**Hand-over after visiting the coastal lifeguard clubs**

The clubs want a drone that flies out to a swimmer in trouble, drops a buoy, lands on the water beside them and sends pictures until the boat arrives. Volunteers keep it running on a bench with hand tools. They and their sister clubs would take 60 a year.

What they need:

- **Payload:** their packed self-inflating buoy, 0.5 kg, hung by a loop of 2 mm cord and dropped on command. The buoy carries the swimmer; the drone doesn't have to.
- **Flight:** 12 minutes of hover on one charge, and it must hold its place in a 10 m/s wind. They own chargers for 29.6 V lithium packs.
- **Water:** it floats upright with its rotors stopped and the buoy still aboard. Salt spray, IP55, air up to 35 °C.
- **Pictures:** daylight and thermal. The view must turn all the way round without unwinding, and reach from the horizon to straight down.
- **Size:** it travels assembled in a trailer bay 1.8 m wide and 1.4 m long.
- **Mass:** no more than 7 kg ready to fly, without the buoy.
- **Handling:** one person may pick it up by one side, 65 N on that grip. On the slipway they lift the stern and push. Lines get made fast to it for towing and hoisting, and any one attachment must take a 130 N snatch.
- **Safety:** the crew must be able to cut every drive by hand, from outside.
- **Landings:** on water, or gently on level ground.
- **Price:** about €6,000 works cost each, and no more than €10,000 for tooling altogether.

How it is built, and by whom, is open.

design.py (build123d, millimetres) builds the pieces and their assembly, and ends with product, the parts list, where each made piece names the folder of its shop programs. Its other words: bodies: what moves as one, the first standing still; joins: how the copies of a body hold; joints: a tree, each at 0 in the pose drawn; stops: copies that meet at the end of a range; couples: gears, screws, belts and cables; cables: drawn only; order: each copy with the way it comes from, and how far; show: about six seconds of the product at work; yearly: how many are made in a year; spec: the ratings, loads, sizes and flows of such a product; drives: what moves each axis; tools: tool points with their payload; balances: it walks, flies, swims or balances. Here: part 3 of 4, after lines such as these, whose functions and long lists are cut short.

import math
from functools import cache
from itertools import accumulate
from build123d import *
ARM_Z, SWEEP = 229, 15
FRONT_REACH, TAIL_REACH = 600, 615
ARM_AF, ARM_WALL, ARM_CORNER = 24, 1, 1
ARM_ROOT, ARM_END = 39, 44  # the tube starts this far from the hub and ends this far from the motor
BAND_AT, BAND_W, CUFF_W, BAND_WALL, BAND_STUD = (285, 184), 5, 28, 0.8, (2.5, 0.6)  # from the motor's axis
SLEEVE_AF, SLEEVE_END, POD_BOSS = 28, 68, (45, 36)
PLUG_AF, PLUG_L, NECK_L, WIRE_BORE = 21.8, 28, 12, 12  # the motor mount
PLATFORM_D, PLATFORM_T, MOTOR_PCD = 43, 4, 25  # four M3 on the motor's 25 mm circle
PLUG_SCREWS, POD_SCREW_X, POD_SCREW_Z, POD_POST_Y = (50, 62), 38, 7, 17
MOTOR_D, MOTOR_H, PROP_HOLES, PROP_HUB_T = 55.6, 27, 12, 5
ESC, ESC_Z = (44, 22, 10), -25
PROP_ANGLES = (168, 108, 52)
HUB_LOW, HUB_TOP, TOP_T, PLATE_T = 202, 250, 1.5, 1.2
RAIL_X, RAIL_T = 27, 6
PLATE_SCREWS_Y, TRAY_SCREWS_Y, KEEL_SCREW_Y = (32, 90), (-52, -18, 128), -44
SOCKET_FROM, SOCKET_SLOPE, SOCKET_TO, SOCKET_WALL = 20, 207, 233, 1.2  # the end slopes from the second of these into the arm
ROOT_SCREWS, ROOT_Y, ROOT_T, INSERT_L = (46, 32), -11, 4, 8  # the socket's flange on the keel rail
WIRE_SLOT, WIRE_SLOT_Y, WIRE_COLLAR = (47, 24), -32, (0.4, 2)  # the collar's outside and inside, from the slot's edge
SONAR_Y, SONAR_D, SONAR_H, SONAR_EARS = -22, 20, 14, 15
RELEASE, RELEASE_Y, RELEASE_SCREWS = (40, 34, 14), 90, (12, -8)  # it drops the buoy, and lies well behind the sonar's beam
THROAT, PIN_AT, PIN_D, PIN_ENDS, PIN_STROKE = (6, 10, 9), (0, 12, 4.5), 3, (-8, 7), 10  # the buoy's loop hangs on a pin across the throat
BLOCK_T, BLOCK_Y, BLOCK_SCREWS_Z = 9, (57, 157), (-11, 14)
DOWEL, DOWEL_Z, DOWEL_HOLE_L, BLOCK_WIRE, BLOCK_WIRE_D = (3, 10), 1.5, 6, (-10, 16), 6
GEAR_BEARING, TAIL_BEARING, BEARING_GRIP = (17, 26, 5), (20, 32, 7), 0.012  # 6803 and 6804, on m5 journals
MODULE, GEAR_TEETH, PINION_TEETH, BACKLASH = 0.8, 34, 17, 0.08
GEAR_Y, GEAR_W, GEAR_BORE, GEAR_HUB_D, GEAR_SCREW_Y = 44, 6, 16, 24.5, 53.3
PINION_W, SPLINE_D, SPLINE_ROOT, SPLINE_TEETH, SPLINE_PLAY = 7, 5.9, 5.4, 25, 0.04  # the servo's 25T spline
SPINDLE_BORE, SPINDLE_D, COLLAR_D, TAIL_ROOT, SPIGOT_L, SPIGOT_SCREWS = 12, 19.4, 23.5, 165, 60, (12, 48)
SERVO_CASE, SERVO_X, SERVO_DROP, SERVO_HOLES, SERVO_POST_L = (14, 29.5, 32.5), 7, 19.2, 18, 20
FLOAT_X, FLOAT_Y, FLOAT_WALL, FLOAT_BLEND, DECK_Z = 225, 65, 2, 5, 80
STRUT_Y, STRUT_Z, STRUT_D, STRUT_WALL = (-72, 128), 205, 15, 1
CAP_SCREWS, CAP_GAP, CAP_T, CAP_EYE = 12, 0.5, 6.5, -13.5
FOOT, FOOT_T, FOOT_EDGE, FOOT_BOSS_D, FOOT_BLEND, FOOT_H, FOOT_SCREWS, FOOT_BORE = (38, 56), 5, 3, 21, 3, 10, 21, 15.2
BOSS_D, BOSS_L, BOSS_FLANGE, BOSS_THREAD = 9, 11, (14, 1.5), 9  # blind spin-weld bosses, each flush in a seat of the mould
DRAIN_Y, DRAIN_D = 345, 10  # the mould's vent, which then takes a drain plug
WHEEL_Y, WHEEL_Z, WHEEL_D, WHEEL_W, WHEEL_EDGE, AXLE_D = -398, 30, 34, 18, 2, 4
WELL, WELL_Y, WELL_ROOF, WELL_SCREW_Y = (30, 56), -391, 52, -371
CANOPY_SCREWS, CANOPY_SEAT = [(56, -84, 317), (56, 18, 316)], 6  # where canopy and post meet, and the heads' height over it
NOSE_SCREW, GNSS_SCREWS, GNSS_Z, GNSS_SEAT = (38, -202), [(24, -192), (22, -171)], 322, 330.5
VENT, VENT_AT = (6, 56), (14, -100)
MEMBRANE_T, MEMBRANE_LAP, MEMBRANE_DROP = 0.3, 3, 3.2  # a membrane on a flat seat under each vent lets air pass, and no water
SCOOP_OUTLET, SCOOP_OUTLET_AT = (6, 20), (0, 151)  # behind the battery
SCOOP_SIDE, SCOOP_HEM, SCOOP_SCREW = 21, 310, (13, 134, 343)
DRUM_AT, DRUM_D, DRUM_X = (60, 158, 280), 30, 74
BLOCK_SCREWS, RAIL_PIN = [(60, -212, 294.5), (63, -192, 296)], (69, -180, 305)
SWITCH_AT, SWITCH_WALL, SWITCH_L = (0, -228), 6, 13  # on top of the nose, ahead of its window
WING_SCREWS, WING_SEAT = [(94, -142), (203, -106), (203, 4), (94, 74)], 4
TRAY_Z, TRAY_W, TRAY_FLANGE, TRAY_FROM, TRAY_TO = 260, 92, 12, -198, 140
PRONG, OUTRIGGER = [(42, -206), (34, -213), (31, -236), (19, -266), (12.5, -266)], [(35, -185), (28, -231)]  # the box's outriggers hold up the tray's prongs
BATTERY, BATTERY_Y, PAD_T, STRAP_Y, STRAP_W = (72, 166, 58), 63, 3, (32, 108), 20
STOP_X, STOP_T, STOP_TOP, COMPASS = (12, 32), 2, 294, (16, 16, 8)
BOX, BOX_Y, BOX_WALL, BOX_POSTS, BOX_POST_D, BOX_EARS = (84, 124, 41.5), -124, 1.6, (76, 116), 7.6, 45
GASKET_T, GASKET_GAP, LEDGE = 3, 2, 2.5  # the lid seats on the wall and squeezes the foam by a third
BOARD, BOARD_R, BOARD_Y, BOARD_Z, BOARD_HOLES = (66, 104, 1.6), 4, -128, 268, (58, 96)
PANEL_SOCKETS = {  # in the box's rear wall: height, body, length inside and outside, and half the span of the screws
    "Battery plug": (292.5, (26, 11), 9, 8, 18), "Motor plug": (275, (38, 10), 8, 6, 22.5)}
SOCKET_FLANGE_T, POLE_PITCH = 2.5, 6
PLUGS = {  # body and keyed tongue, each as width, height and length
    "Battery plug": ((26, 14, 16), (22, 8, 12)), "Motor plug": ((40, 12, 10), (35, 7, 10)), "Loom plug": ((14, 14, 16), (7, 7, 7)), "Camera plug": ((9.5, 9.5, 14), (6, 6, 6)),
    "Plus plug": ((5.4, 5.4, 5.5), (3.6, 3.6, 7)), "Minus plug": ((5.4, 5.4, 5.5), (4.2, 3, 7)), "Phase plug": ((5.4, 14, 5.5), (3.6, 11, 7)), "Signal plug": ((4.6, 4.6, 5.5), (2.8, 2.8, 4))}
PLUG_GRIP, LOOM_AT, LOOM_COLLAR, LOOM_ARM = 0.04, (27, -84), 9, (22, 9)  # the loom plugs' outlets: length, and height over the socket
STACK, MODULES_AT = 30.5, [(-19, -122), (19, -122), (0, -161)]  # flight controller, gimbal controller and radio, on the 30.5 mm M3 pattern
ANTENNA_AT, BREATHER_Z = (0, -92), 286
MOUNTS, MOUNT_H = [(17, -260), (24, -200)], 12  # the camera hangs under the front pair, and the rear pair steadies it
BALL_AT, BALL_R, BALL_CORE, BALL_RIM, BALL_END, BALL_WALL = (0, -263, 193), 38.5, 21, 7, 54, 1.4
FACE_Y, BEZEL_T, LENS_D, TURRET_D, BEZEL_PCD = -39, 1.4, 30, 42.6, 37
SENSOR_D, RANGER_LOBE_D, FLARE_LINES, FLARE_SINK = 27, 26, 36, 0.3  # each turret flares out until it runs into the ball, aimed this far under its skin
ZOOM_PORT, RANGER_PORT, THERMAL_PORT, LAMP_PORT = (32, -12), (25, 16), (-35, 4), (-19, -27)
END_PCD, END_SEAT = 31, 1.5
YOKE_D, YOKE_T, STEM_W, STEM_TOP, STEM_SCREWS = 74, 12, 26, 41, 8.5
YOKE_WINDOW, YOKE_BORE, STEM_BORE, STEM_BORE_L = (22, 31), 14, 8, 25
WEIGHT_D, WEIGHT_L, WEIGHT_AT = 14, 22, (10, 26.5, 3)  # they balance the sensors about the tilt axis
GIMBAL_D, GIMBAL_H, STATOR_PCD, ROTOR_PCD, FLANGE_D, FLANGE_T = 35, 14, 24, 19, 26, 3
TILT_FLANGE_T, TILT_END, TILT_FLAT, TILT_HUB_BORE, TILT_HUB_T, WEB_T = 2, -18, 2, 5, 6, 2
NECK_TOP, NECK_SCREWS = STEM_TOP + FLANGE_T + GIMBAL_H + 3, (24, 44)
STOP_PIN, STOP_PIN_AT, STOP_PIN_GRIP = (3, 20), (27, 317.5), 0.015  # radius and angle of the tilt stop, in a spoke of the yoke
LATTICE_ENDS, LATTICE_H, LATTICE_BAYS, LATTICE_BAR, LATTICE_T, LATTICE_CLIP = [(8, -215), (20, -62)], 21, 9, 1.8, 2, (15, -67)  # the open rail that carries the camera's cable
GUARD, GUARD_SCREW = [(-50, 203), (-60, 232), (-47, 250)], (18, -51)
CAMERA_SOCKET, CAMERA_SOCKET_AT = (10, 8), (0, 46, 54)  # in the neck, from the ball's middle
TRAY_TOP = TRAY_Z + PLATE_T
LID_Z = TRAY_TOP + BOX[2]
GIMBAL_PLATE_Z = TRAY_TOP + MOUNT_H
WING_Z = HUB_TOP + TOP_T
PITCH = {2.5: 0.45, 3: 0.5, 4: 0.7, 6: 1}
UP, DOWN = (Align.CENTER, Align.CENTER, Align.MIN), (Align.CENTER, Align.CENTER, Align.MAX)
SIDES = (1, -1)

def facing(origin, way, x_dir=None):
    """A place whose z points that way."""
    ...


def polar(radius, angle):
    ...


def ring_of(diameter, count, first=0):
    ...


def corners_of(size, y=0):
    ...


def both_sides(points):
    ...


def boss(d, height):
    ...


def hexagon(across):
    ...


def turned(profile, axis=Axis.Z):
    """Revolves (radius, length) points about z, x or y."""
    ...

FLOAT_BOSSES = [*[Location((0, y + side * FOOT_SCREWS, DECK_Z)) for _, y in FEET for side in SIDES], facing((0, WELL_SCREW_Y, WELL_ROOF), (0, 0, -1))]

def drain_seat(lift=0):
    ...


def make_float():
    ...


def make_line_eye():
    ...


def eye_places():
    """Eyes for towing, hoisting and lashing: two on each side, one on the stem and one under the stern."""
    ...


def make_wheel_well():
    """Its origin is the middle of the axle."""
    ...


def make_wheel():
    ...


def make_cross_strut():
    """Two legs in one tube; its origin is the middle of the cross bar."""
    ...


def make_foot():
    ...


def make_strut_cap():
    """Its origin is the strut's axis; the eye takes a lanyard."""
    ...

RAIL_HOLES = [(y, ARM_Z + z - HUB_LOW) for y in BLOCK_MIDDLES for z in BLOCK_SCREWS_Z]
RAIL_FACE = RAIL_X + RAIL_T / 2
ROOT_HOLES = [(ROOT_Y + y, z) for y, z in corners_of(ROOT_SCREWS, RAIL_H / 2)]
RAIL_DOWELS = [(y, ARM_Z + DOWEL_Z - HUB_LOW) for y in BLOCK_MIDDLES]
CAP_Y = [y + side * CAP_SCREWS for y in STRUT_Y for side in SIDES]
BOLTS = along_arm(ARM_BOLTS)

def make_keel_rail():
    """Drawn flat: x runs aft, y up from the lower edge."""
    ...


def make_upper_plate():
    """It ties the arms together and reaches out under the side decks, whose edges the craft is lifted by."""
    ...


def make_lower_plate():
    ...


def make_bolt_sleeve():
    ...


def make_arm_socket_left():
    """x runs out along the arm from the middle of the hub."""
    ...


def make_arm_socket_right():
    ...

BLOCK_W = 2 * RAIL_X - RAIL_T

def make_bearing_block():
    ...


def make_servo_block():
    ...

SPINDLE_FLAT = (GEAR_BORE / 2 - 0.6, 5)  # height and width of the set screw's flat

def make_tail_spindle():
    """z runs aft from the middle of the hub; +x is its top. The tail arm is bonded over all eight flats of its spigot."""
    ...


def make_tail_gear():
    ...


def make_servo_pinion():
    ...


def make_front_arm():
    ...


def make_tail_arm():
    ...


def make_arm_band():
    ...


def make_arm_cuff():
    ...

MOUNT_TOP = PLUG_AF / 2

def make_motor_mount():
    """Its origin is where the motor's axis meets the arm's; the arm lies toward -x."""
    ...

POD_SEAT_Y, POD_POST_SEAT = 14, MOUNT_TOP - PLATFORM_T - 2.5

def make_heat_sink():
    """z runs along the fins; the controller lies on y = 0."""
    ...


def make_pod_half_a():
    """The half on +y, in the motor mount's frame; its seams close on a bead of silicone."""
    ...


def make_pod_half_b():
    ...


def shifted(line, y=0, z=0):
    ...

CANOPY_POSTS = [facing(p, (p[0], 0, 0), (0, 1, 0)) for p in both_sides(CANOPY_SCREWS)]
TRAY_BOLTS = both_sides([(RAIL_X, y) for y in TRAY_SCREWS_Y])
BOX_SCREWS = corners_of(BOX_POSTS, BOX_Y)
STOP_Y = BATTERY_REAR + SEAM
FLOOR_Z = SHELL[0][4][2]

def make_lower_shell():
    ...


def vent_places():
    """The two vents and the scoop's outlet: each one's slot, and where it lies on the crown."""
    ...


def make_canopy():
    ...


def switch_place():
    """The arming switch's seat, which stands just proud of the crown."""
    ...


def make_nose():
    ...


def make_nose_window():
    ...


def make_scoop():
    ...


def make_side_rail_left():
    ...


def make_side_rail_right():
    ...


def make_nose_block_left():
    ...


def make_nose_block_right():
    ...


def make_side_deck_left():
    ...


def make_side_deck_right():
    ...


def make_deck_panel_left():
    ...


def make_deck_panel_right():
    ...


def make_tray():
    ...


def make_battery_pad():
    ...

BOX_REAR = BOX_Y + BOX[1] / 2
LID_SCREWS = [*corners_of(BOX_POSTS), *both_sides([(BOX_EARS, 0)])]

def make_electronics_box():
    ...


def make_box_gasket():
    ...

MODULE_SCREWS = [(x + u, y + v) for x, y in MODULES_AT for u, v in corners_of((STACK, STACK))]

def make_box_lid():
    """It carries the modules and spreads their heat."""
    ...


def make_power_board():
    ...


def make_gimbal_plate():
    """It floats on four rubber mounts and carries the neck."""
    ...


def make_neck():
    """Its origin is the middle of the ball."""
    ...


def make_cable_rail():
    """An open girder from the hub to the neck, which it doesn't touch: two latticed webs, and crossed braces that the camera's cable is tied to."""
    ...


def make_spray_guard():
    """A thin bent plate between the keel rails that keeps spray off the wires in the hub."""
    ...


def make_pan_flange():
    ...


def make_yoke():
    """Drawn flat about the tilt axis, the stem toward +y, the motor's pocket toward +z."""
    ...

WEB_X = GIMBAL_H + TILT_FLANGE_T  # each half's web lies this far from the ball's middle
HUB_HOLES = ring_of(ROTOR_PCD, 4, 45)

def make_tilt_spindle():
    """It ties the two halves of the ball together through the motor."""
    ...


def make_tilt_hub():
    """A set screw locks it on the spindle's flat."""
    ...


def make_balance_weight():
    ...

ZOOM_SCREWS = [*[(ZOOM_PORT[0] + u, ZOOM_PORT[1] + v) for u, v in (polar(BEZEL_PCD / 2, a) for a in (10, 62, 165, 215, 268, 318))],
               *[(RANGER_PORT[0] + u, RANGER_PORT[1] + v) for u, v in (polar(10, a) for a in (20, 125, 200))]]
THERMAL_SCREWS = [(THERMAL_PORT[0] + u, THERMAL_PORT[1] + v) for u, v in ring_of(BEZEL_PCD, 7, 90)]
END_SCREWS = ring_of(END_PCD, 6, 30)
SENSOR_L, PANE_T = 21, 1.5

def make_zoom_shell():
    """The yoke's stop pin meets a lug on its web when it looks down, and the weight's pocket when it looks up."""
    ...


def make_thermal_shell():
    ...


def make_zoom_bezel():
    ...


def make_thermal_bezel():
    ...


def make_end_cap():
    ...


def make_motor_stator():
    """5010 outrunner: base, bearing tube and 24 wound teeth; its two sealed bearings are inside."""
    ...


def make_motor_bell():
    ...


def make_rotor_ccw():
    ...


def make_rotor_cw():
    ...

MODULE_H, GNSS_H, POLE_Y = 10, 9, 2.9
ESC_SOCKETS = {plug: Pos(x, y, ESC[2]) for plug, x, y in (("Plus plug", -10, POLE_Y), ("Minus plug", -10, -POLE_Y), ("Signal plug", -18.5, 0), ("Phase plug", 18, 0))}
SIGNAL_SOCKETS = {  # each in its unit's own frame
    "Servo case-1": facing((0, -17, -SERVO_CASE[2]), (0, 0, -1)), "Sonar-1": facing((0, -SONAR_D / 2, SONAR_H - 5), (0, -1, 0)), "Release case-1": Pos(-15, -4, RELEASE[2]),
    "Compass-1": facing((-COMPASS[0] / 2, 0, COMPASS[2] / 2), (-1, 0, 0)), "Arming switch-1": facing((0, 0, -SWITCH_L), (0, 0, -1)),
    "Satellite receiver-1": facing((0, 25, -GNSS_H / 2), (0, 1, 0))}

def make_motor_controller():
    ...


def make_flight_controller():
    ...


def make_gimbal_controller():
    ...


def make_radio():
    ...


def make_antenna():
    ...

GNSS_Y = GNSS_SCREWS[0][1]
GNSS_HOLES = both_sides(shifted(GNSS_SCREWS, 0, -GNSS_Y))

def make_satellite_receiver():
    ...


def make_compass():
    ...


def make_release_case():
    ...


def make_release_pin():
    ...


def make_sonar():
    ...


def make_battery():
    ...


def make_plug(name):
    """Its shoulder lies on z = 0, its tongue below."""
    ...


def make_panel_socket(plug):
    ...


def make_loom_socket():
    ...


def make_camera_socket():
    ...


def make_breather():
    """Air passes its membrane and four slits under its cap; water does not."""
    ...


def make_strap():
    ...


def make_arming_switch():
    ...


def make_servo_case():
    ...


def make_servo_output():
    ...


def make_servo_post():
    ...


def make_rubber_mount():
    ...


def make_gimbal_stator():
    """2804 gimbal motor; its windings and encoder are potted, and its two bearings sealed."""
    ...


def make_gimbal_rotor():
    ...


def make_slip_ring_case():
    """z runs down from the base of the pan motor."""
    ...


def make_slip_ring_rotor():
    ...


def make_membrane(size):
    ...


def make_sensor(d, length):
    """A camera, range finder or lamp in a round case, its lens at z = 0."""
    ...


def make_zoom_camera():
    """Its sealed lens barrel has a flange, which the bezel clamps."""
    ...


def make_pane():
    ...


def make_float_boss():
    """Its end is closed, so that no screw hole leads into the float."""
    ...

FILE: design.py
def make_drain_boss():
    with BuildPart() as drain:
        turned([(3, -5), (DRAIN_D / 2 - 0.1, -5), (DRAIN_D / 2 - 0.1, 0), (8, 0), (8, 2.5), (3, 2.5)])
    return drain.part


def make_drain_plug():
    with BuildPart() as plug:
        turned([(0, -7), (3, -7), (3, 0), (6, 0), (6, 2), (5, 3), (0, 3)])
        with Locations((0, 0, 3)):
            Box(14, 1.6, 3, mode=Mode.SUBTRACT)
    return plug.part


# Standard parts

def make_screw(name):
    """A screw by its standard's name, its head on z = 0."""
    kind, size = name.split()
    d, length = map(float, size.lstrip("M").split("x"))
    r = d / 2
    head = {"ISO7380": [(0.95 * d, 0), (0.95 * d, 0.08 * d), (0.85 * d, 0.23 * d), (0.62 * d, 0.43 * d), (0.38 * d, 0.55 * d)],
            "ISO4762": [(0.75 * d + 0.5, 0), (0.75 * d + 0.5, 0.9 * d), (0.65 * d + 0.5, d)],
            "TAPPING": [(0.95 * d, 0), (0.95 * d, 0.45 * d), (0.62 * d, 0.83 * d)],
            "ISO10642": [(1.12 * d, 0)], "ISO4026": [(r, 0)]}[kind]
    tip = [(0.1 * d, -length), (r, 0.8 * d - length)] if kind == "TAPPING" else [(0.38 * d, -length), (r, 0.12 * d - length)]
    neck = [] if kind == "ISO4026" else [(r, -0.62 * d if kind == "ISO10642" else 0)]
    top = head[-1][1]
    with BuildPart() as screw:
        turned([(0, -length), *tip, *neck, *head, (0, top)])
        with BuildSketch(Plane.XY.offset(top)):
            if kind == "TAPPING":
                Rectangle(d, 0.25 * d)
                Rectangle(0.25 * d, d)
            else:
                RegularPolygon({"ISO4762": 0.4, "ISO4026": 0.25}.get(kind, 0.31) * d, 6, major_radius=False)
        extrude(amount=-0.4 * d, mode=Mode.SUBTRACT)
    return screw.part


def make_ring(inside, outside, width):
    with BuildPart() as ring:
        boss(outside, width)
        Hole(inside / 2)
    return ring.part


def make_clinch_nut(d, shank, body, high):
    with BuildPart() as nut:
        boss(body, high)
        Cylinder(shank / 2, 0.9, align=DOWN)
        Hole(d / 2)
    return nut.part


def make_insert(d, outside, length):
    with BuildPart() as insert:
        Cylinder(outside / 2, length, align=DOWN)
        Hole(d / 2)
    return insert.part


def make_thin_nut(d, across, high):
    with BuildPart() as nut:
        extrude(hexagon(across), high)
        Hole(d / 2)
    return nut.part


def make_pin(d, length):
    with BuildPart() as pin:
        boss(d, length)
        chamfer(pin.edges().filter_by(GeomType.CIRCLE), d / 10)
    return pin.part


# Where the copies stand

ZUP, ZDOWN, AFT, AHEAD, LEFT, RIGHT = (0, 0, 1), (0, 0, -1), (0, 1, 0), (0, -1, 0), (1, 0, 0), (-1, 0, 0)
HERE = Location((0, 0, 0))
ARMS = [Location((0, 0, ARM_Z), (0, 0, angle)) for angle in (-SWEEP, 180 + SWEEP, 90)]  # left, right, tail
PODS = [arm * Pos(reach, 0, 0) for arm, reach in zip(ARMS, (FRONT_REACH, FRONT_REACH, TAIL_REACH))]
ROOTS = [facing((side * RAIL_FACE, y, HUB_LOW + z), (-side, 0, 0)) for side in SIDES for y, z in ROOT_HOLES]
BELLS = [pod * Pos(0, 0, MOUNT_TOP) * Rot(0, 0, angle) for pod, angle in zip(PODS, PROP_ANGLES)]
FLOATS = [Pos(side * FLOAT_X, FLOAT_Y, 0) for side in SIDES]
WELLS = [place * Pos(0, WHEEL_Y, WHEEL_Z) for place in FLOATS]
BLOCKS = [facing((0, BLOCK_Y[0], ARM_Z), AHEAD, LEFT), facing((0, BLOCK_Y[1], ARM_Z), AFT, RIGHT)]
TAIL = facing((0, 0, ARM_Z), AFT, ZUP)
SERVO = TAIL * Pos(-SERVO_DROP, SERVO_X, BLOCK_Y[0] - SERVO_POST_L + 3)
MESH = math.degrees(math.atan2(SERVO_X, -SERVO_DROP))
PINION = SERVO * Pos(0, 0, 3.5) * Rot(0, 0, MESH * (1 + GEAR_TEETH / PINION_TEETH) + 180 + 180 / PINION_TEETH)
INLETS = {plug: facing((0, BOX_REAR, z), AFT, RIGHT) for plug, (z, *_) in PANEL_SOCKETS.items()}
LOOMS = [Pos(x, y, LID_Z + PLATE_T) for x, y in both_sides([LOOM_AT])]  # camera; frame
BREATHER = facing((0, BOX_Y - BOX[1] / 2, BREATHER_Z), AHEAD, LEFT)
ESCS = [pod * Pos(0, 0, ESC_Z) for pod in PODS]
DRAINS = [place * drain_seat(0.05) for place in FLOATS]
DOWELS = [facing((side * (BLOCK_W - DOWEL[1]) / 2, y, HUB_LOW + z), (side, 0, 0)) for y, z in RAIL_DOWELS for side in SIDES]
GASKET = Pos(0, BOX_Y, LID_Z - (GASKET_GAP + GASKET_T) / 2)  # at its free thickness, as far into the lid as into the ledge
MEMBRANES = [place * Pos(0, 0, -MEMBRANE_DROP) for _, place in vent_places()]
SWITCH = switch_place()
BALL = Pos(*BALL_AT)
PAN = BALL * facing((0, 0, NECK_TOP - 3), ZDOWN, LEFT)
TILT = BALL * facing((0, 0, 0), LEFT, AFT)
ENDS = [BALL * facing((side * BALL_END, 0, 0), (side, 0, 0), AFT) for side in SIDES]

NECK_SOCKET = BALL * facing(CAMERA_SOCKET_AT, AFT, RIGHT)
UNITS = {"Servo case-1": SERVO, "Sonar-1": Pos(0, SONAR_Y, HUB_LOW), "Release case-1": Pos(0, RELEASE_Y, HUB_LOW),
         "Compass-1": facing((COMPASS[0] / 2 + 1 - STOP_X[1], STOP_Y + STOP_T, STOP_TOP - COMPASS[1] / 2 - 1), AFT, LEFT),  # 160 from the battery's leads, and far from its socket
         "Arming switch-1": SWITCH, "Satellite receiver-1": Pos(0, GNSS_Y, GNSS_Z)}
PIN = UNITS["Release case-1"] * Pos(*PIN_AT)
SEATS = {  # each kind of plug: the unit that each copy goes into, and its place there
    **{plug: {f"Motor controller-{k + 1}": esc * place for k, esc in enumerate(ESCS)} for plug, place in ESC_SOCKETS.items()},
    **{plug: {plug.replace("plug", "socket-1"): place * Pos(0, 0, PANEL_SOCKETS[plug][3])} for plug, place in INLETS.items()},
    "Loom plug": {f"Loom socket-{k + 1}": place * Pos(0, 0, LOOM_COLLAR) for k, place in enumerate(LOOMS)}, "Camera plug": {"Camera socket-1": NECK_SOCKET}}
SEATS["Signal plug"].update({name: place * SIGNAL_SOCKETS[name] for name, place in UNITS.items()})


def edgewise(x, y, z):
    """The place of a piece that is drawn in side view."""
    return facing((x - RAIL_T / 2, y, z), LEFT, AFT)


def port(at, depth=0):
    return BALL * facing((at[0], FACE_Y + depth, at[1]), AHEAD)


def heads(points, z, way=ZUP, on=(HERE,)):
    return [place * facing((x, y, z), way) for place in on for x, y in points]


# Every screw that goes into metal is fitted with medium threadlocker, but for the canopy's, which have a nylon patch.
SCREWS = {  # each one's standard, and where its heads bear
    "Foot screw": ("ISO4762 M4x12", [place * at * Pos(0, 0, FOOT_T) for place in FLOATS for at in FLOAT_BOSSES[:4]]),
    "Well screw": ("ISO7380 M4x12", [place * FLOAT_BOSSES[4] * Pos(0, 0, 4) for place in FLOATS]),

    "Cap screw": ("ISO4762 M3x12", heads(both_sides([(RAIL_X, y) for y in CAP_Y]), HUB_LOW - CAP_GAP - CAP_T, ZDOWN)),
    "Upper plate screw": ("ISO7380 M3x8", heads(both_sides([(RAIL_X, y) for y in PLATE_SCREWS_Y]), WING_Z)),
    "Lower plate screw": ("ISO7380 M3x8", heads(both_sides([(RAIL_X, y) for y in (KEEL_SCREW_Y, *PLATE_SCREWS_Y)]), HUB_LOW - PLATE_T, ZDOWN)),
    "Arm bolt": ("ISO4762 M4x55", heads(both_sides(BOLTS), HUB_LOW - PLATE_T, ZDOWN)),
    "Socket screw": ("ISO7380 M4x12", [root * Pos(0, 0, RAIL_T) for root in ROOTS]),
    "Sonar screw": ("ISO7380 M3x6", heads(both_sides([(SONAR_EARS, SONAR_Y)]), HUB_LOW - PLATE_T, ZDOWN)),
    "Release screw": ("ISO7380 M3x6", heads(both_sides([RELEASE_SCREWS]), -PLATE_T, ZDOWN, [UNITS["Release case-1"]])),
    "Block screw": ("ISO7380 M3x12", [facing((side * RAIL_FACE, y, HUB_LOW + z), (side, 0, 0)) for side in SIDES for y, z in RAIL_HOLES]),
    "Servo screw": ("ISO7380 M3x6", heads(both_sides([(SERVO_HOLES, -SERVO_DROP)]), SERVO_POST_L + 2, on=BLOCKS[:1])),
    "Pinion screw": ("ISO7380 M3x6", [PINION * Pos(0, 0, PINION_W + 0.5)]),
    "Gear screw": ("ISO4026 M3x4", [TAIL * facing((SPINDLE_FLAT[0] + 4, 0, GEAR_SCREW_Y), LEFT)]),
    "Tail arm screw": ("ISO7380 M3x5", [facing(p, (p[0], 0, 0)) for p in both_sides([(ARM_AF / 2, TAIL_ROOT + s, ARM_Z) for s in SPIGOT_SCREWS])]),
    "Mount screw": ("ISO7380 M3x5", heads([(-x, 0) for x in PLUG_SCREWS], -ARM_AF / 2, ZDOWN, PODS)),
    "Motor screw": ("ISO7380 M3x8", heads(ring_of(MOTOR_PCD, 4, 45), MOUNT_TOP - PLATFORM_T, ZDOWN, PODS)),
    "Rotor screw": ("ISO4762 M3x10", heads(both_sides([(PROP_HOLES / 2, 0)]), MOTOR_H + PROP_HUB_T, on=BELLS)),
    "Pod screw": ("ISO7380 M2.5x8", [pod * facing((-POD_SCREW_X, side * POD_SEAT_Y, way * POD_SCREW_Z), (0, side, 0)) for pod in PODS for side in SIDES for way in SIDES]),
    "Pod post screw": ("ISO7380 M2.5x6", heads([(0, side * POD_POST_Y) for side in SIDES], POD_POST_SEAT, ZDOWN, PODS)),
    "Deck screw": ("ISO7380 M3x8", heads(both_sides(WING_SCREWS), WING_Z + WING_SEAT)),
    "Cable rail screw": ("TAPPING 2.9x9.5", heads(both_sides([LATTICE_CLIP]), WING_Z)),
    "Guard screw": ("TAPPING 2.9x9.5", heads(both_sides([GUARD_SCREW]), WING_Z)),
    "Tray screw": ("ISO7380 M3x16", heads(TRAY_BOLTS, TRAY_TOP)),
    "Box screw": ("TAPPING 2.9x13", heads(BOX_SCREWS, FLOOR_Z - 0.5, ZDOWN)),
    "Board screw": ("TAPPING 2.2x6.5", heads(corners_of(BOARD_HOLES, BOARD_Y), BOARD_Z + BOARD[2])),
    "Outrigger screw": ("TAPPING 2.9x9.5", heads(both_sides(OUTRIGGER[1:]), TRAY_Z, ZDOWN)),
    "Inlet screw": ("TAPPING 2.9x9.5", [inlet * Pos(side * PANEL_SOCKETS[plug][4], 0, SOCKET_FLANGE_T) for plug, inlet in INLETS.items() for side in SIDES]),
    "Lid screw": ("TAPPING 2.9x9.5", heads(shifted(LID_SCREWS, 0, BOX_Y), LID_Z + PLATE_T)),
    "Module screw": ("ISO7380 M3x6", heads(MODULE_SCREWS, LID_Z + PLATE_T + 0.5)),
    "Damper screw": ("ISO7380 M3x5", heads(both_sides(MOUNTS), TRAY_Z, ZDOWN) + heads(both_sides(MOUNTS), GIMBAL_PLATE_Z + PLATE_T)),
    "Neck screw": ("TAPPING 2.9x9.5", heads([(0, BALL_AT[1] + y) for y in NECK_SCREWS], GIMBAL_PLATE_Z + PLATE_T)),
    "Pan stator screw": ("ISO7380 M2.5x6", heads(ring_of(STATOR_PCD, 4, 45), NECK_TOP - 1, on=[BALL])),
    "Pan rotor screw": ("ISO7380 M2.5x6", heads(ring_of(ROTOR_PCD, 2), STEM_TOP, ZDOWN, [BALL])),
    "Stem screw": ("ISO10642 M3x10", heads([(0, side * STEM_SCREWS) for side in SIDES], STEM_TOP + FLANGE_T, on=[BALL])),
    "Tilt stator screw": ("ISO7380 M2.5x10", heads(ring_of(STATOR_PCD, 4, 45), -YOKE_T / 2, ZDOWN, [TILT])),
    "Tilt rotor screw": ("ISO7380 M2.5x8", heads(ring_of(ROTOR_PCD, 4), WEB_X + WEB_T, on=[TILT])),
    "Spindle screw": ("ISO4026 M3x10", [TILT * facing((TILT_FLAT + 10, 0, TILT_HUB_T / 2 - WEB_X), LEFT)]),
    "Tilt hub screw": ("ISO7380 M2.5x8", heads(HUB_HOLES, -WEB_X - WEB_T, ZDOWN, [TILT])),
    "Bezel screw": ("TAPPING 2.2x6.5", [port(at, -BEZEL_T) for at in ZOOM_SCREWS + THERMAL_SCREWS]),
    "End cap screw": ("TAPPING 1.7x5", heads(END_SCREWS, END_SEAT, on=ENDS)),
    "Scoop screw": ("TAPPING 2.9x16", heads(both_sides([SCOOP_SCREW[:2]]), SCOOP_SCREW[2] - 9, ZDOWN)),
    "Receiver screw": ("ISO7380 M3x12", heads(both_sides(GNSS_SCREWS), GNSS_SEAT)),
    "Nose screw": ("ISO7380 M3x10", heads(both_sides([NOSE_SCREW]), FLOOR_Z - 0.5, ZDOWN)),
    "Side rail screw": ("TAPPING 2.9x13", [facing(p, (p[0], 0, 0)) * Pos(0, 0, 4) for p in both_sides([DRUM_AT])]),
    "Nose block screw": ("TAPPING 2.2x6.5", [facing(p, (p[0], 0, 0)) * Pos(0, 0, 2) for p in both_sides(BLOCK_SCREWS)]),
    "Rail pin screw": ("TAPPING 2.2x9.5", heads(both_sides([RAIL_PIN[:2]]), RAIL_PIN[2])),
    "Canopy screw": ("ISO7380 M2.5x10", [post * Pos(0, 0, CANOPY_SEAT) for post in CANOPY_POSTS]),
}


def at(places, piece):
    return [place * piece for place in places]


def screws(name):
    return at(SCREWS[name][1], make_screw(SCREWS[name][0]))


def plugs(name):
    return at(SEATS[name].values(), make_plug(name))


if __name__ == "__main__":
    assembly = Compound(children=[
        *at([edgewise(side * RAIL_X, 0, HUB_LOW) for side in SIDES], make_keel_rail()),  # Keel rail
        Pos(0, 0, HUB_TOP) * make_upper_plate(),  # Upper plate-1
        Pos(0, 0, HUB_LOW - PLATE_T) * make_lower_plate(),  # Lower plate-1
        *at(heads(both_sides(BOLTS), WING_Z), make_clinch_nut(4, 5.4, 7.9, 2)),  # Arm nut
        *at(heads(both_sides(WING_SCREWS), HUB_TOP, ZDOWN), make_clinch_nut(3, 4.2, 6.3, 1.5)),  # Deck nut
        ARMS[0] * make_arm_socket_left(),  # Arm socket left-1
        ARMS[1] * make_arm_socket_right(),  # Arm socket right-1
        *at(ROOTS, make_insert(4, 5, INSERT_L)),  # Socket insert
        *at(heads(both_sides(BOLTS), HUB_LOW), make_bolt_sleeve()),  # Bolt sleeve
        UNITS["Sonar-1"] * make_sonar(),  # Sonar-1
        UNITS["Release case-1"] * make_release_case(),  # Release case-1
        PIN * facing((PIN_ENDS[0], 0, 0), LEFT) * make_release_pin(),  # Release pin-1
        BLOCKS[0] * make_servo_block(),  # Servo block-1
        BLOCKS[0] * Pos(*BLOCK_WIRE, -BLOCK_T) * make_ring(BLOCK_WIRE_D - 1.1, BLOCK_WIRE_D - 0.1, BLOCK_T),  # Block bush-1
        BLOCKS[1] * make_bearing_block(),  # Bearing block-1
        *at(DOWELS, make_pin(*DOWEL)),  # Block dowel
        BLOCKS[0] * Pos(0, 0, -GEAR_BEARING[2]) * make_ring(20.3, *GEAR_BEARING[1:]),  # Gear bearing outer-1
        BLOCKS[0] * Pos(0, 0, -GEAR_BEARING[2]) * make_ring(GEAR_BEARING[0], 19.9, GEAR_BEARING[2]),  # Gear bearing inner-1
        BLOCKS[1] * Pos(0, 0, -TAIL_BEARING[2]) * make_ring(24.2, *TAIL_BEARING[1:]),  # Tail bearing outer-1
        BLOCKS[1] * Pos(0, 0, -TAIL_BEARING[2]) * make_ring(TAIL_BEARING[0], 23.8, TAIL_BEARING[2]),  # Tail bearing inner-1
        TAIL * make_tail_spindle(),  # Tail spindle-1
        TAIL * Pos(0, 0, GEAR_Y) * make_ring(SPINDLE_BORE - 1.7, SPINDLE_BORE - 0.1, 12),  # Spindle bush-1
        TAIL * Pos(0, 0, GEAR_Y) * make_tail_gear(),  # Tail gear-1
        *at([BLOCKS[0] * Pos(side * SERVO_HOLES, -SERVO_DROP, 0) for side in SIDES], make_servo_post()),  # Servo post
        SERVO * make_servo_case(),  # Servo case-1
        PINION * Pos(0, 0, -3.5) * make_servo_output(),  # Servo output-1
        PINION * make_servo_pinion(),  # Servo pinion-1
        PINION * Pos(0, 0, PINION_W) * make_ring(3.2, 7, 0.5),  # Pinion washer-1
        *at([arm * Pos(ARM_ROOT, 0, 0) for arm in ARMS[:2]], make_front_arm()),  # Front arm
        ARMS[2] * Pos(TAIL_ROOT, 0, 0) * make_tail_arm(),  # Tail arm-1
        *at([pod * Pos(-x - BAND_W / 2, 0, 0) for pod in PODS for x in BAND_AT], make_arm_band()),  # Arm band
        *at([pod * Pos(-SLEEVE_END - CUFF_W - 0.2, 0, 0) for pod in PODS], make_arm_cuff()),  # Arm cuff
        *at(PODS, make_motor_mount()),  # Motor mount
        *at([pod * facing((-ARM_END - PLUG_L, 0, 0), LEFT) for pod in PODS], make_ring(WIRE_BORE - 1.6, WIRE_BORE - 0.1, PLUG_L + NECK_L)),  # Mount bush
        *at(PODS, make_pod_half_a()),  # Pod half A
        *at(PODS, make_pod_half_b()),  # Pod half B
        *at(ESCS, make_motor_controller()),  # Motor controller
        *at([esc * facing((0, ESC[1] / 2, 0), AHEAD, LEFT) for esc in ESCS], make_heat_sink()),  # Heat sink
        *at([pod * Pos(0, 0, MOUNT_TOP) for pod in PODS], make_motor_stator()),  # Motor stator
        *at(BELLS, make_motor_bell()),  # Motor bell
        BELLS[0] * Pos(0, 0, MOTOR_H) * make_rotor_cw(),  # Rotor CW-1
        *at([bell * Pos(0, 0, MOTOR_H) for bell in BELLS[1:]], make_rotor_ccw()),  # Rotor CCW
        *at(FLOATS, make_float()),  # Float
        *at([place * eye for place in FLOATS for eye in eye_places()], make_line_eye()),  # Line eye
        *at([place * seat for place in FLOATS for seat in FLOAT_BOSSES], make_float_boss()),  # Float boss
        *at(DRAINS, make_drain_boss()),  # Drain boss
        *at([drain * Pos(0, 0, 2.5) for drain in DRAINS], make_drain_plug()),  # Drain plug
        *at(WELLS, make_wheel_well()),  # Wheel well
        *at([well * facing((-WHEEL_W / 2, 0, 0), LEFT) for well in WELLS], make_wheel()),  # Wheel
        *at([well * facing((1 - WELL[0] / 2, 0, 0), LEFT) for well in WELLS], make_pin(AXLE_D, WELL[0] - 2)),  # Axle
        *at([Pos(0, y, STRUT_Z) for y in STRUT_Y], make_cross_strut()),  # Cross strut
        *at([Pos(side * FLOAT_X, y, DECK_Z) for y in STRUT_Y for side in SIDES], make_foot()),  # Foot
        *at([edgewise(side * RAIL_X, y, STRUT_Z) for y in STRUT_Y for side in SIDES], make_strut_cap()),  # Strut cap
        HERE * make_side_deck_left(),  # Side deck left-1
        HERE * make_side_deck_right(),  # Side deck right-1
        HERE * make_deck_panel_left(),  # Deck panel left-1
        HERE * make_deck_panel_right(),  # Deck panel right-1
        HERE * make_lower_shell(),  # Lower shell-1
        *at(CANOPY_POSTS, make_insert(2.5, 3.5, 4)),  # Canopy insert
        HERE * make_canopy(),  # Canopy-1
        *at(MEMBRANES[:2], make_membrane(VENT)),  # Vent membrane
        MEMBRANES[2] * make_membrane(SCOOP_OUTLET),  # Outlet membrane-1
        HERE * make_scoop(),  # Scoop-1
        HERE * make_nose(),  # Nose-1
        HERE * make_nose_window(),  # Nose window-1
        HERE * make_side_rail_left(),  # Side rail left-1
        HERE * make_side_rail_right(),  # Side rail right-1
        HERE * make_nose_block_left(),  # Nose block left-1
        HERE * make_nose_block_right(),  # Nose block right-1
        SWITCH * make_arming_switch(),  # Arming switch-1
        SWITCH * Pos(0, 0, -SWITCH_WALL - 4) * make_thin_nut(8, 13, 4),  # Switch nut-1
        UNITS["Satellite receiver-1"] * make_satellite_receiver(),  # Satellite receiver-1
        UNITS["Compass-1"] * make_compass(),  # Compass-1
        Pos(0, 0, TRAY_Z) * make_tray(),  # Tray-1
        *at(heads(both_sides([NOSE_SCREW]), TRAY_TOP), make_clinch_nut(3, 4.2, 6.3, 1.5)),  # Nose nut
        Pos(0, BATTERY_Y, TRAY_TOP) * make_battery_pad(),  # Battery pad-1
        Pos(0, BATTERY_Y, TRAY_TOP + PAD_T) * make_battery(),  # Battery-1
        *at([Pos(0, y, TRAY_Z) for y in STRAP_Y], make_strap()),  # Battery strap
        Pos(0, BOX_Y, TRAY_TOP) * make_electronics_box(),  # Electronics box-1
        GASKET * make_box_gasket(),  # Box gasket-1
        Pos(0, BOX_Y, LID_Z) * make_box_lid(),  # Box lid-1
        *at(heads(MODULE_SCREWS, LID_Z + PLATE_T), make_ring(3.2, 7, 0.5)),  # Sealing washer
        INLETS["Battery plug"] * make_panel_socket("Battery plug"),  # Battery socket-1
        INLETS["Motor plug"] * make_panel_socket("Motor plug"),  # Motor socket-1
        *at(LOOMS, make_loom_socket()),  # Loom socket
        *at([loom * Pos(0, 0, -PLATE_T - 4) for loom in LOOMS], make_thin_nut(12, 17, 4)),  # Loom nut
        BREATHER * make_breather(),  # Breather-1
        BREATHER * Pos(0, 0, -BOX_WALL - 3) * make_thin_nut(6, 10, 3),  # Breather nut-1
        Pos(0, BOARD_Y, BOARD_Z) * make_power_board(),  # Power board-1
        Pos(*MODULES_AT[0], LID_Z) * make_flight_controller(),  # Flight controller-1
        Pos(*MODULES_AT[1], LID_Z) * make_gimbal_controller(),  # Gimbal controller-1
        Pos(*MODULES_AT[2], LID_Z) * make_radio(),  # Radio-1
        Pos(*ANTENNA_AT, LID_Z + PLATE_T) * make_antenna(),  # Antenna-1
        Pos(*ANTENNA_AT, LID_Z - 3) * make_thin_nut(6, 10, 3),  # Antenna nut-1
        HERE * make_cable_rail(),  # Cable rail-1
        HERE * make_spray_guard(),  # Spray guard-1
        *at(heads(both_sides(MOUNTS), TRAY_TOP), make_rubber_mount()),  # Rubber mount
        Pos(0, 0, GIMBAL_PLATE_Z) * make_gimbal_plate(),  # Gimbal plate-1
        BALL * make_neck(),  # Neck-1
        NECK_SOCKET * make_camera_socket(),  # Camera socket-1
        *at([PAN, TILT], make_gimbal_stator()),  # Gimbal stator
        *at([PAN, TILT], make_gimbal_rotor()),  # Gimbal rotor
        PAN * make_slip_ring_case(),  # Slip ring case-1
        PAN * make_slip_ring_rotor(),  # Slip ring rotor-1
        TILT * Pos(*polar(*STOP_PIN_AT), -YOKE_T / 2) * make_pin(*STOP_PIN),  # Tilt stop pin-1
        BALL * Pos(0, 0, STEM_TOP) * make_pan_flange(),  # Pan flange-1
        TILT * make_yoke(),  # Yoke-1
        BALL * Pos(0, 0, YOKE_WINDOW[1]) * make_ring(STEM_BORE - 1.6, STEM_BORE - 0.1, STEM_TOP + FLANGE_T - YOKE_WINDOW[1]),  # Stem bush-1
        BALL * Pos(0, 0, GIMBAL_D / 2 + 0.5) * make_ring(STEM_BORE - 1.6, STEM_BORE - 0.1, YOKE_WINDOW[0] - GIMBAL_D / 2 - 0.5),  # Hub bush-1
        TILT * Pos(0, 0, -WEB_X) * make_tilt_hub(),  # Tilt hub-1
        TILT * make_tilt_spindle(),  # Tilt spindle-1
        BALL * make_zoom_shell(),  # Zoom shell-1
        BALL * make_thermal_shell(),  # Thermal shell-1
        *at([BALL * facing(p, (p[0], 0, 0)) for p in both_sides([WEIGHT_AT])], make_balance_weight()),  # Balance weight
        *at(ENDS, make_end_cap()),  # End cap
        BALL * make_zoom_bezel(),  # Zoom bezel-1
        BALL * make_thermal_bezel(),  # Thermal bezel-1
        port(THERMAL_PORT) * make_pane(),  # Amber window-1
        port(ZOOM_PORT) * make_zoom_camera(),  # Zoom camera-1
        port(THERMAL_PORT, PANE_T) * make_sensor(SENSOR_D, SENSOR_L),  # Thermal camera-1
        port(RANGER_PORT) * make_sensor(12, SENSOR_L + PANE_T),  # Range finder-1
        port(LAMP_PORT) * make_sensor(9, SENSOR_L + PANE_T),  # Lamp-1
        *plugs("Battery plug"),  # Battery plug
        *plugs("Motor plug"),  # Motor plug
        *plugs("Loom plug"),  # Loom plug
        *plugs("Camera plug"),  # Camera plug
        *plugs("Plus plug"),  # Plus plug
        *plugs("Minus plug"),  # Minus plug
        *plugs("Phase plug"),  # Phase plug
        *plugs("Signal plug"),  # Signal plug
        *screws("Foot screw"),  # Foot screw
        *screws("Well screw"),  # Well screw
        *screws("Cap screw"),  # Cap screw
        *screws("Upper plate screw"),  # Upper plate screw
        *screws("Lower plate screw"),  # Lower plate screw
        *screws("Arm bolt"),  # Arm bolt
        *screws("Socket screw"),  # Socket screw
        *screws("Sonar screw"),  # Sonar screw
        *screws("Release screw"),  # Release screw
        *screws("Block screw"),  # Block screw
        *screws("Servo screw"),  # Servo screw
        *screws("Pinion screw"),  # Pinion screw
        *screws("Gear screw"),  # Gear screw
        *screws("Tail arm screw"),  # Tail arm screw
        *screws("Mount screw"),  # Mount screw
        *screws("Motor screw"),  # Motor screw
        *screws("Rotor screw"),  # Rotor screw
        *screws("Pod screw"),  # Pod screw
        *screws("Pod post screw"),  # Pod post screw
        *screws("Deck screw"),  # Deck screw
        *screws("Cable rail screw"),  # Cable rail screw
        *screws("Guard screw"),  # Guard screw
        *screws("Tray screw"),  # Tray screw
        *screws("Box screw"),  # Box screw
        *screws("Outrigger screw"),  # Outrigger screw
        *screws("Board screw"),  # Board screw
        *screws("Inlet screw"),  # Inlet screw
        *screws("Lid screw"),  # Lid screw
        *screws("Module screw"),  # Module screw
        *screws("Damper screw"),  # Damper screw
        *screws("Neck screw"),  # Neck screw
        *screws("Pan stator screw"),  # Pan stator screw
        *screws("Pan rotor screw"),  # Pan rotor screw
        *screws("Stem screw"),  # Stem screw
        *screws("Tilt stator screw"),  # Tilt stator screw
        *screws("Tilt rotor screw"),  # Tilt rotor screw
        *screws("Spindle screw"),  # Spindle screw
        *screws("Tilt hub screw"),  # Tilt hub screw
        *screws("Bezel screw"),  # Bezel screw
        *screws("End cap screw"),  # End cap screw
        *screws("Scoop screw"),  # Scoop screw
        *screws("Receiver screw"),  # Receiver screw
        *screws("Nose screw"),  # Nose screw
        *screws("Side rail screw"),  # Side rail screw
        *screws("Nose block screw"),  # Nose block screw
        *screws("Rail pin screw"),  # Rail pin screw
        *screws("Canopy screw"),  # Canopy screw
    ])


# What the pieces are

ORANGE, WHITE, PALE, GREY, GLOSS, MATT = "#f0611e paint", "#f2f1ec paint", "#cfcec6 paint", "#5d6064 paint", "#111214 paint", "#26272a paint"
AL, SHEET = "aluminium 6061-T6", "aluminium 5052-H32"
MADE = {  # material and finish
    "Float": ("HDPE", "#f0611e plastic"), "Line eye": ("HDPE", "#f0611e plastic"), "Wheel well": ("PA12", GLOSS), "Wheel": ("acetal (POM)", "#55565a plastic"),
    "Cross strut": (AL, GLOSS), "Foot": (AL, GLOSS), "Strut cap": (AL, GLOSS), "Keel rail": (AL, MATT),
    "Upper plate": (SHEET, GLOSS), "Lower plate": (SHEET, GLOSS),
    "Arm socket left": ("PA12", GLOSS), "Arm socket right": ("PA12", GLOSS),
    "Bolt sleeve": (AL, "aluminium"), "Servo block": (AL, MATT), "Bearing block": (AL, MATT), "Tail spindle": (AL, MATT), "Tail gear": (AL, "aluminium"), "Servo pinion": ("brass C360", "brass"),
    "Front arm": ("aluminium 6063-T6", "#34353a paint"), "Tail arm": ("aluminium 6063-T6", "#34353a paint"), "Arm band": ("PA12", GLOSS), "Arm cuff": ("PA12", "#34353a paint"),
    "Motor mount": (AL, MATT), "Pod half A": ("PA12", MATT), "Pod half B": ("PA12", MATT), "Heat sink": ("aluminium 6063-T6", "black anodised aluminium"),
    "Side deck left": ("PA12", ORANGE), "Side deck right": ("PA12", ORANGE), "Deck panel left": ("PA12", GREY), "Deck panel right": ("PA12", GREY),
    "Lower shell": ("PA12", ORANGE), "Canopy": ("PA12", WHITE), "Scoop": ("PA12", ORANGE), "Nose": ("PA12", ORANGE), "Nose window": ("PA12", GREY),
    "Side rail left": ("PA12", GLOSS), "Side rail right": ("PA12", GLOSS), "Nose block left": ("PA12", WHITE), "Nose block right": ("PA12", WHITE),
    "Tray": (SHEET, MATT), "Battery pad": ("rubber EPDM", "black rubber"), "Electronics box": ("PA12", GREY), "Box gasket": ("foam", "#1a1a1a plastic"),  # closed-cell EPDM
    "Box lid": (SHEET, "aluminium"), "Power board": ("FR4", "green plastic"),
    "Cable rail": ("PA12", GLOSS), "Spray guard": ("PA12", GREY), "Gimbal plate": (SHEET, "aluminium"), "Neck": ("PA12", GLOSS), "Pan flange": (AL, "aluminium"), "Yoke": (AL, GREY), "Tilt spindle": (AL, "aluminium"), "Tilt hub": (AL, "aluminium"),
    "Zoom shell": ("PA12", PALE), "Thermal shell": ("PA12", PALE), "End cap": ("PA12", PALE), "Zoom bezel": ("PA12", PALE), "Thermal bezel": ("PA12", PALE), "Balance weight": ("brass C360", "brass"),
}


def tapping(d, points, start, end, male=False):
    return [{"male": male, "d": d, "pitch": PITCH[d], "from": [x, y, start], "to": [x, y, end]} for x, y in points]


def panel_thread(d, pitch, length):
    return [{"male": True, "d": d, "pitch": pitch, "from": [0, 0, 0], "to": [0, 0, -length]}]


def unit(name, grams, finish="black plastic", material="aluminium", threads=()):
    return {"bought": name, "grams": grams, "finish": finish, "material": material, **({"threads": threads} if threads else {})}


MOTOR = "waterproof brushless outrunner motor 5010, 280 rpm/V, 29.6 V 35 A, with potted windings and sealed bearings"
GIMBAL_MOTOR = "waterproof hollow-shaft gimbal motor 2804, 100 rpm/V, 12 V 1.1 A, IP67, with potted windings and magnetic encoder, and sealed stainless bearings"
SERVO_UNIT = "waterproof mini servo 29.5x14x32.5, 7.4 V 2 A, 0.8 N m stall"
RELEASE_UNIT = "waterproof servo payload release 40x34x14, 7.4 V 0.5 A, for 2 kg, pin stroke 10"
SLIP_RING = "sealed capsule slip ring 6.4 x 20, 12 circuits of 1.5 A, with one video pair"
STACK_THREADS = tapping(3, corners_of((STACK, STACK)), 0, -6)
BOUGHT = {
    "Motor stator": unit(MOTOR, 108, "copper", "steel", tapping(3, ring_of(MOTOR_PCD, 4, 45), 0, 5)),
    "Motor bell": unit(MOTOR, 60, MATT, "aluminium", tapping(3, both_sides([(PROP_HOLES / 2, 0)]), MOTOR_H, MOTOR_H - 6.5)),
    "Rotor CW": unit("carbon propeller 18x6.1 clockwise", 32, GLOSS, "carbon fibre"),
    "Rotor CCW": unit("carbon propeller 18x6.1 anticlockwise", 32, GLOSS, "carbon fibre"),
    "Motor controller": unit("waterproof potted brushless speed controller 35 V 40 A, IP67, with an aluminium base", 26),
    "Servo case": unit(SERVO_UNIT, 32, "#8c1d1d paint"),
    "Servo output": unit(SERVO_UNIT, 4, "steel", "steel", tapping(3, [(0, 0)], 10.2, 4)),
    "Servo post": unit("hexagon spacer M3x20 male-female", 3, "brass", "brass", tapping(3, [(0, 0)], 0, -6, True) + tapping(3, [(0, 0)], SERVO_POST_L, SERVO_POST_L - 6)),
    "Gimbal stator": unit(GIMBAL_MOTOR, 26, MATT, "steel", tapping(2.5, ring_of(STATOR_PCD, 4, 45), 0, 5)),
    "Gimbal rotor": unit(GIMBAL_MOTOR, 18, MATT, "steel", tapping(2.5, ring_of(ROTOR_PCD, 4), GIMBAL_H, GIMBAL_H - 4.7)),
    "Slip ring case": unit(SLIP_RING, 2.5, material="plastic"), "Slip ring rotor": unit(SLIP_RING, 1.5, material="plastic"),
    "Vent membrane": unit("self-adhesive vent 62 x 12, an ePTFE membrane on a polyester carrier, IP67", 0.2, material="PET"),
    "Outlet membrane": unit("self-adhesive vent 26 x 12, an ePTFE membrane on a polyester carrier, IP67", 0.1, material="PET"),
    "Battery": unit("sealed waterproof lithium battery pack 8S 29.6 V 8 Ah 25 C, IP67, with fuse, protection and thermistor", 1400, "#2a4f8f plastic", "plastic"),
    "Battery strap": {**unit("hook-and-loop strap 20 mm", 5, "#c0281e plastic", "webbing"), "flexible": True},
    "Battery socket": unit("sealed 2-pole panel socket 120 A continuous, IP67", 17, "#e3b71c plastic", "PA6"),
    "Battery plug": unit("sealed 2-pole right-angle plug 120 A continuous, IP67", 16, "#e3b71c plastic", "PA6"),
    "Motor socket": unit("sealed panel socket, 6 poles of 40 A and 2 pilot pins, IP67", 16, material="PA6"),
    "Motor plug": unit("sealed plug, 6 poles of 40 A and 2 pilot pins, IP67", 14, material="PA6"),

    "Loom socket": unit("sealed M12 panel socket, 17 poles of 1.5 A, IP67, with O-ring", 7, material="PA6", threads=panel_thread(12, 1, 11)),
    "Loom nut": unit("nylon panel nut M12x1", 0.7, material="PA6", threads=[{"male": False, "d": 12, "pitch": 1, "from": [0, 0, 0], "to": [0, 0, 4]}]),
    "Loom plug": unit("sealed M12 right-angle plug, 17 poles of 1.5 A, IP67", 8, material="PA6"),
    "Camera socket": unit("sealed miniature socket, 16 poles of 1.5 A, IP67", 2, material="PA6"), "Camera plug": unit("sealed miniature plug, 16 poles of 1.5 A, IP67", 3, material="PA6"),
    "Plus plug": unit("sealed 1-pole plug 40 A, coded plus, IP67", 1.5, "#c0281e plastic", "PA6"), "Minus plug": unit("sealed 1-pole plug 40 A, coded minus, IP67", 1.5, material="PA6"),
    "Phase plug": unit("sealed 3-pole plug 40 A, IP67", 3, "#e3b71c plastic", "PA6"), "Signal plug": unit("sealed micro plug, 4 poles of 2 A, IP67", 0.6, material="PA6"),
    "Breather": unit("screw-in membrane vent M6x0.75, IP67, with O-ring", 1, material="PA6", threads=panel_thread(6, 0.75, 7)),
    "Release case": unit(RELEASE_UNIT, 22, material="plastic", threads=tapping(3, both_sides([RELEASE_SCREWS]), 0, 6)),
    "Release pin": unit(RELEASE_UNIT, 1, "stainless steel", "stainless steel 316"),
    "Mount bush": unit("PVC cable bush 12 x 40", 1, material="PVC"), "Stem bush": unit("PVC cable bush 8 x 13", 0.3, material="PVC"),
    "Hub bush": unit("PVC cable bush 8 x 4", 0.1, material="PVC"), "Spindle bush": unit("PVC cable bush 12 x 12", 0.4, material="PVC"),
    "Block bush": unit("PVC cable bush 6 x 9", 0.1, material="PVC"),
    "Flight controller": unit("flight controller module 5 V 2 W, with inertial sensors on their own dampers, and barometer", 22, "#d98a1c paint", threads=STACK_THREADS),
    "Gimbal controller": unit("two-axis gimbal controller module 12 V 2 W", 18, "#2d5a3a paint", threads=STACK_THREADS),
    "Radio": unit("control and video radio module 12 V 4 W", 36, GREY, threads=STACK_THREADS),
    "Antenna": unit("sealed bulkhead stub antenna 2.4 GHz, with O-ring and coaxial lead", 4, material="plastic", threads=panel_thread(6, 0.75, 10)),
    "Satellite receiver": unit("waterproof potted satellite receiver 5 V 0.3 W", 18, material="plastic", threads=tapping(3, GNSS_HOLES, 0, -6)),
    "Compass": unit("waterproof potted compass module 5 V 0.05 W", 4, material="plastic"),
    "Sonar": unit("waterproof ultrasonic sensor 5 V 0.1 W", 8, material="plastic", threads=tapping(3, both_sides([(SONAR_EARS, 0)]), 0, 6)),
    "Arming switch": unit("sealed latching push switch 8 mm, 36 V 0.1 A, IP67", 3, "#c0281e plastic", "plastic", panel_thread(8, 0.75, SWITCH_L)),
    "Zoom camera": unit("sealed daylight zoom camera module 12 V 2 W, with inertial sensor", 31, "#2b2e33 paint"),
    "Thermal camera": unit("sealed thermal camera module 12 V 1 W", 24, "#2b2e33 paint"),
    "Range finder": unit("sealed laser range finder module 12 V 0.3 W", 6, "#44474c paint"),
    "Lamp": unit("sealed LED signal lamp 12 V 0.5 W", 4, "#55524a paint"),
    "Amber window": unit("coated germanium window 32 x 1.5", 6, "#dda012 paint", "glass"),
    "Rubber mount": unit("rubber bobbin mount 10x12, M3 both ends", 2, "black rubber", "rubber", tapping(3, [(0, 0)], 0, 4.5) + tapping(3, [(0, 0)], MOUNT_H, MOUNT_H - 4.5)),
    "Float boss": unit("HDPE spin-weld boss, blind, with a brass M4 thread", 1.8, "#f0611e plastic", "HDPE", tapping(4, [(0, 0)], 0, -BOSS_THREAD)),
    "Drain boss": unit("HDPE spin-weld boss M6", 0.7, "#f0611e plastic", "HDPE", tapping(6, [(0, 0)], 2.5, -5)),
    "Drain plug": unit("nylon drain plug M6 with O-ring", 0.6, "#f0611e plastic", "PA6", tapping(6, [(0, 0)], 0, -7, True)),
    **{f"{joint} bearing {ring}": {"bought": f"BEARING {size}", "material": "stainless steel 420"} for joint, size in (("Tail", 6804), ("Gear", 6803)) for ring in ("outer", "inner")},  # sealed both sides
    **{name: {"bought": standard, "material": "stainless steel 316"} for name, standard in (
        ("Arm nut", "CLINCH M4"), ("Deck nut", "CLINCH M3"), ("Nose nut", "CLINCH M3"), ("Switch nut", "ISO4035 M8x0.75"), ("Axle", "ISO2338 4x28"), ("Pinion washer", "ISO7089 M3"),
        ("Block dowel", "ISO2338 3x10"), ("Tilt stop pin", "ISO2338 3x20"), ("Breather nut", "ISO4035 M6x0.75"), ("Antenna nut", "ISO4035 M6x0.75"))},
    "Socket insert": {"bought": "INSERT M4x8"}, "Canopy insert": {"bought": "INSERT M2.5x4"}, "Sealing washer": {"bought": "NYLON M3"},
    **{name: {"bought": standard, "material": "stainless steel 316", "finish": "stainless steel" if name == "End cap screw" else "blackened steel"} for name, (standard, _) in SCREWS.items()},
}


def copies(name, first=1, count=None):
    """Names of copies; for a screw, all of them if no count is given."""
    return [f"{name}-{first + k}" for k in range(count or (len(SCREWS[name][1]) if name in SCREWS else 1))]


def of_arm(k, **counts):
    """The copies that belong to arm k."""
    return [copy for name, count in counts.items() for copy in copies(name.replace("_", " "), k * count + 1, count)]


def heading(place, way=ZUP):
    return [round(v, 4) for v in (place * Pos(*way)).position - place.position]


def spot(place, *point):
    return tuple(round(v, 3) for v in (place * Pos(*point)).position)


# Wiring
# Supply: 29.6 V, 32 A in a hover and 108 A for seconds at full thrust, from the sealed battery through its 120 A plug to the power board.
# Main switch: four 1.8 milliohm transistors in the battery's minus lead. The arming switch on the nose holds their gates on through the motor plug's pilot pins,
# so pressing it, pulling that plug or a broken wire cuts every drive; they close slowly, so nothing sparks. The radio's kill command stops only the motors' signals.
# 29.6 V bus, behind the shunt: three outlets, 35 A each behind a 40 A fuse, through the motor plug to the controllers in the pods; three phase wires on to each motor.
# A 5 A fuse feeds the three converters.
# 5 V, 1.5 A: flight controller, and from it the sonar, the compass and the satellite receiver (frame loom).
# 7.4 V, 2.5 A: tail servo and release, through the flight controller's servo rail and the frame loom, which also carries their signals and the three controllers'.
# 12 V, 3 A: radio, and the gimbal controller, which feeds both gimbal motors with their encoders and the cameras (camera loom); range finder and lamp hang on the camera beside them.
# What goes into the ball passes the slip ring: three circuits for the tilt motor, three for its encoder, two for the sensors' supply and four for their data.
# Frame loom, 17 poles: four for 7.4 V and its return, two for 5 V and its return, three throttles, servo, release, and two each for sonar, compass and satellite receiver.
# Camera loom, 16 poles: the slip ring's twelve, three for the pan motor and one for its encoder, which shares the tilt encoder's supply.
# No wire passes the box's wall: each loom plugs into a sealed socket there, and at its far end into its unit. The far plugs pass every bush and bore, one after the other.

def lead(d, finish, *corners, body="frame"):
    """A cable along straight runs, bent to three diameters at each corner; a body's name among the corners holds for those after it."""
    points, bodies = [], []
    for corner in corners:
        if isinstance(corner, str):
            body = corner
        else:
            points, bodies = [*points, Vector(corner)], [*bodies, body]
    ways = [(b - a).normalized() for a, b in zip(points, points[1:])]
    through = [(bodies[0], points[0], ways[0])]
    for body, point, before, after in zip(bodies[1:], points[1:], ways, ways[1:]):
        back = max(3.1 * d * math.tan(math.radians(before.get_angle(after)) / 2), 1)
        through += [(body, point - before * back, before), (body, point + after * back, after)]
    through.append((bodies[-1], points[-1], ways[-1]))
    return {"d": d, "finish": finish, "through": [[body, [round(v, 2) for v in point], [round(v, 4) for v in way]] for body, point, way in through]}


RED, BLACK, SIGNAL, BLUE = "#c0281e plastic", "black rubber", "#d9d9d2 plastic", "#2a56b0 plastic"
BOARD_TOP, MODULE_Z, MODULE_LOW = BOARD_Z + BOARD[2], LID_Z - MODULE_H / 2, LID_Z - MODULE_H
POWER_DROP, SIGNAL_DROP_X = WIRE_SLOT_Y + 1, -19.5  # where the wires go down through the wire slot
BOARD_SOCKETS = [(-26, -132), (26, -132), (0, -175)]  # to the flight controller, the gimbal controller and the radio


def plug_end(plug, unit, x=0, y=0, out=0):
    """A point on a plug's back, or so far out from it."""
    return spot(SEATS[plug][unit], x, y, PLUGS[plug][0][2] + out)


def from_loom(k, row, x=0):
    """Where a lead leaves a loom plug; the rows lie over one another."""
    return spot(LOOMS[k], x, LOOM_ARM[0], LOOM_COLLAR + LOOM_ARM[1] + 1.7 * row)


def down_slot(row):
    """A lead of the frame loom, as far as the wire slot; it returns the corners and its place in the slot."""
    x, _, z = start = from_loom(1, row)
    y = WIRE_SLOT_Y - 2.5 + 2 * row
    return [start, (x, y, z), (x, y, 302), (SIGNAL_DROP_X, y, 286)], (SIGNAL_DROP_X, y)


def down_arm(k, drop, beside, bundle, plug):
    """From under the wire slot to its plug on the controller in pod k; in a front arm it passes beside the inner bolt."""
    pod, end = PODS[k], plug_end(plug, f"Motor controller-{k + 1}")
    if k < 2:
        start = [(*drop, ARM_Z + beside[1]), spot(ARMS[k], min(abs(drop[0]) + 11, 26), *beside), spot(ARMS[k], SOCKET_TO, *beside)]
    else:
        start = [(*drop, ARM_Z + bundle[1]), (-bundle[0], 10, ARM_Z + bundle[1]), "tail", spot(pod, -200, *bundle)]
    return [*start, spot(pod, -100, *bundle), (*end[:2], ARM_Z + bundle[1]), end]
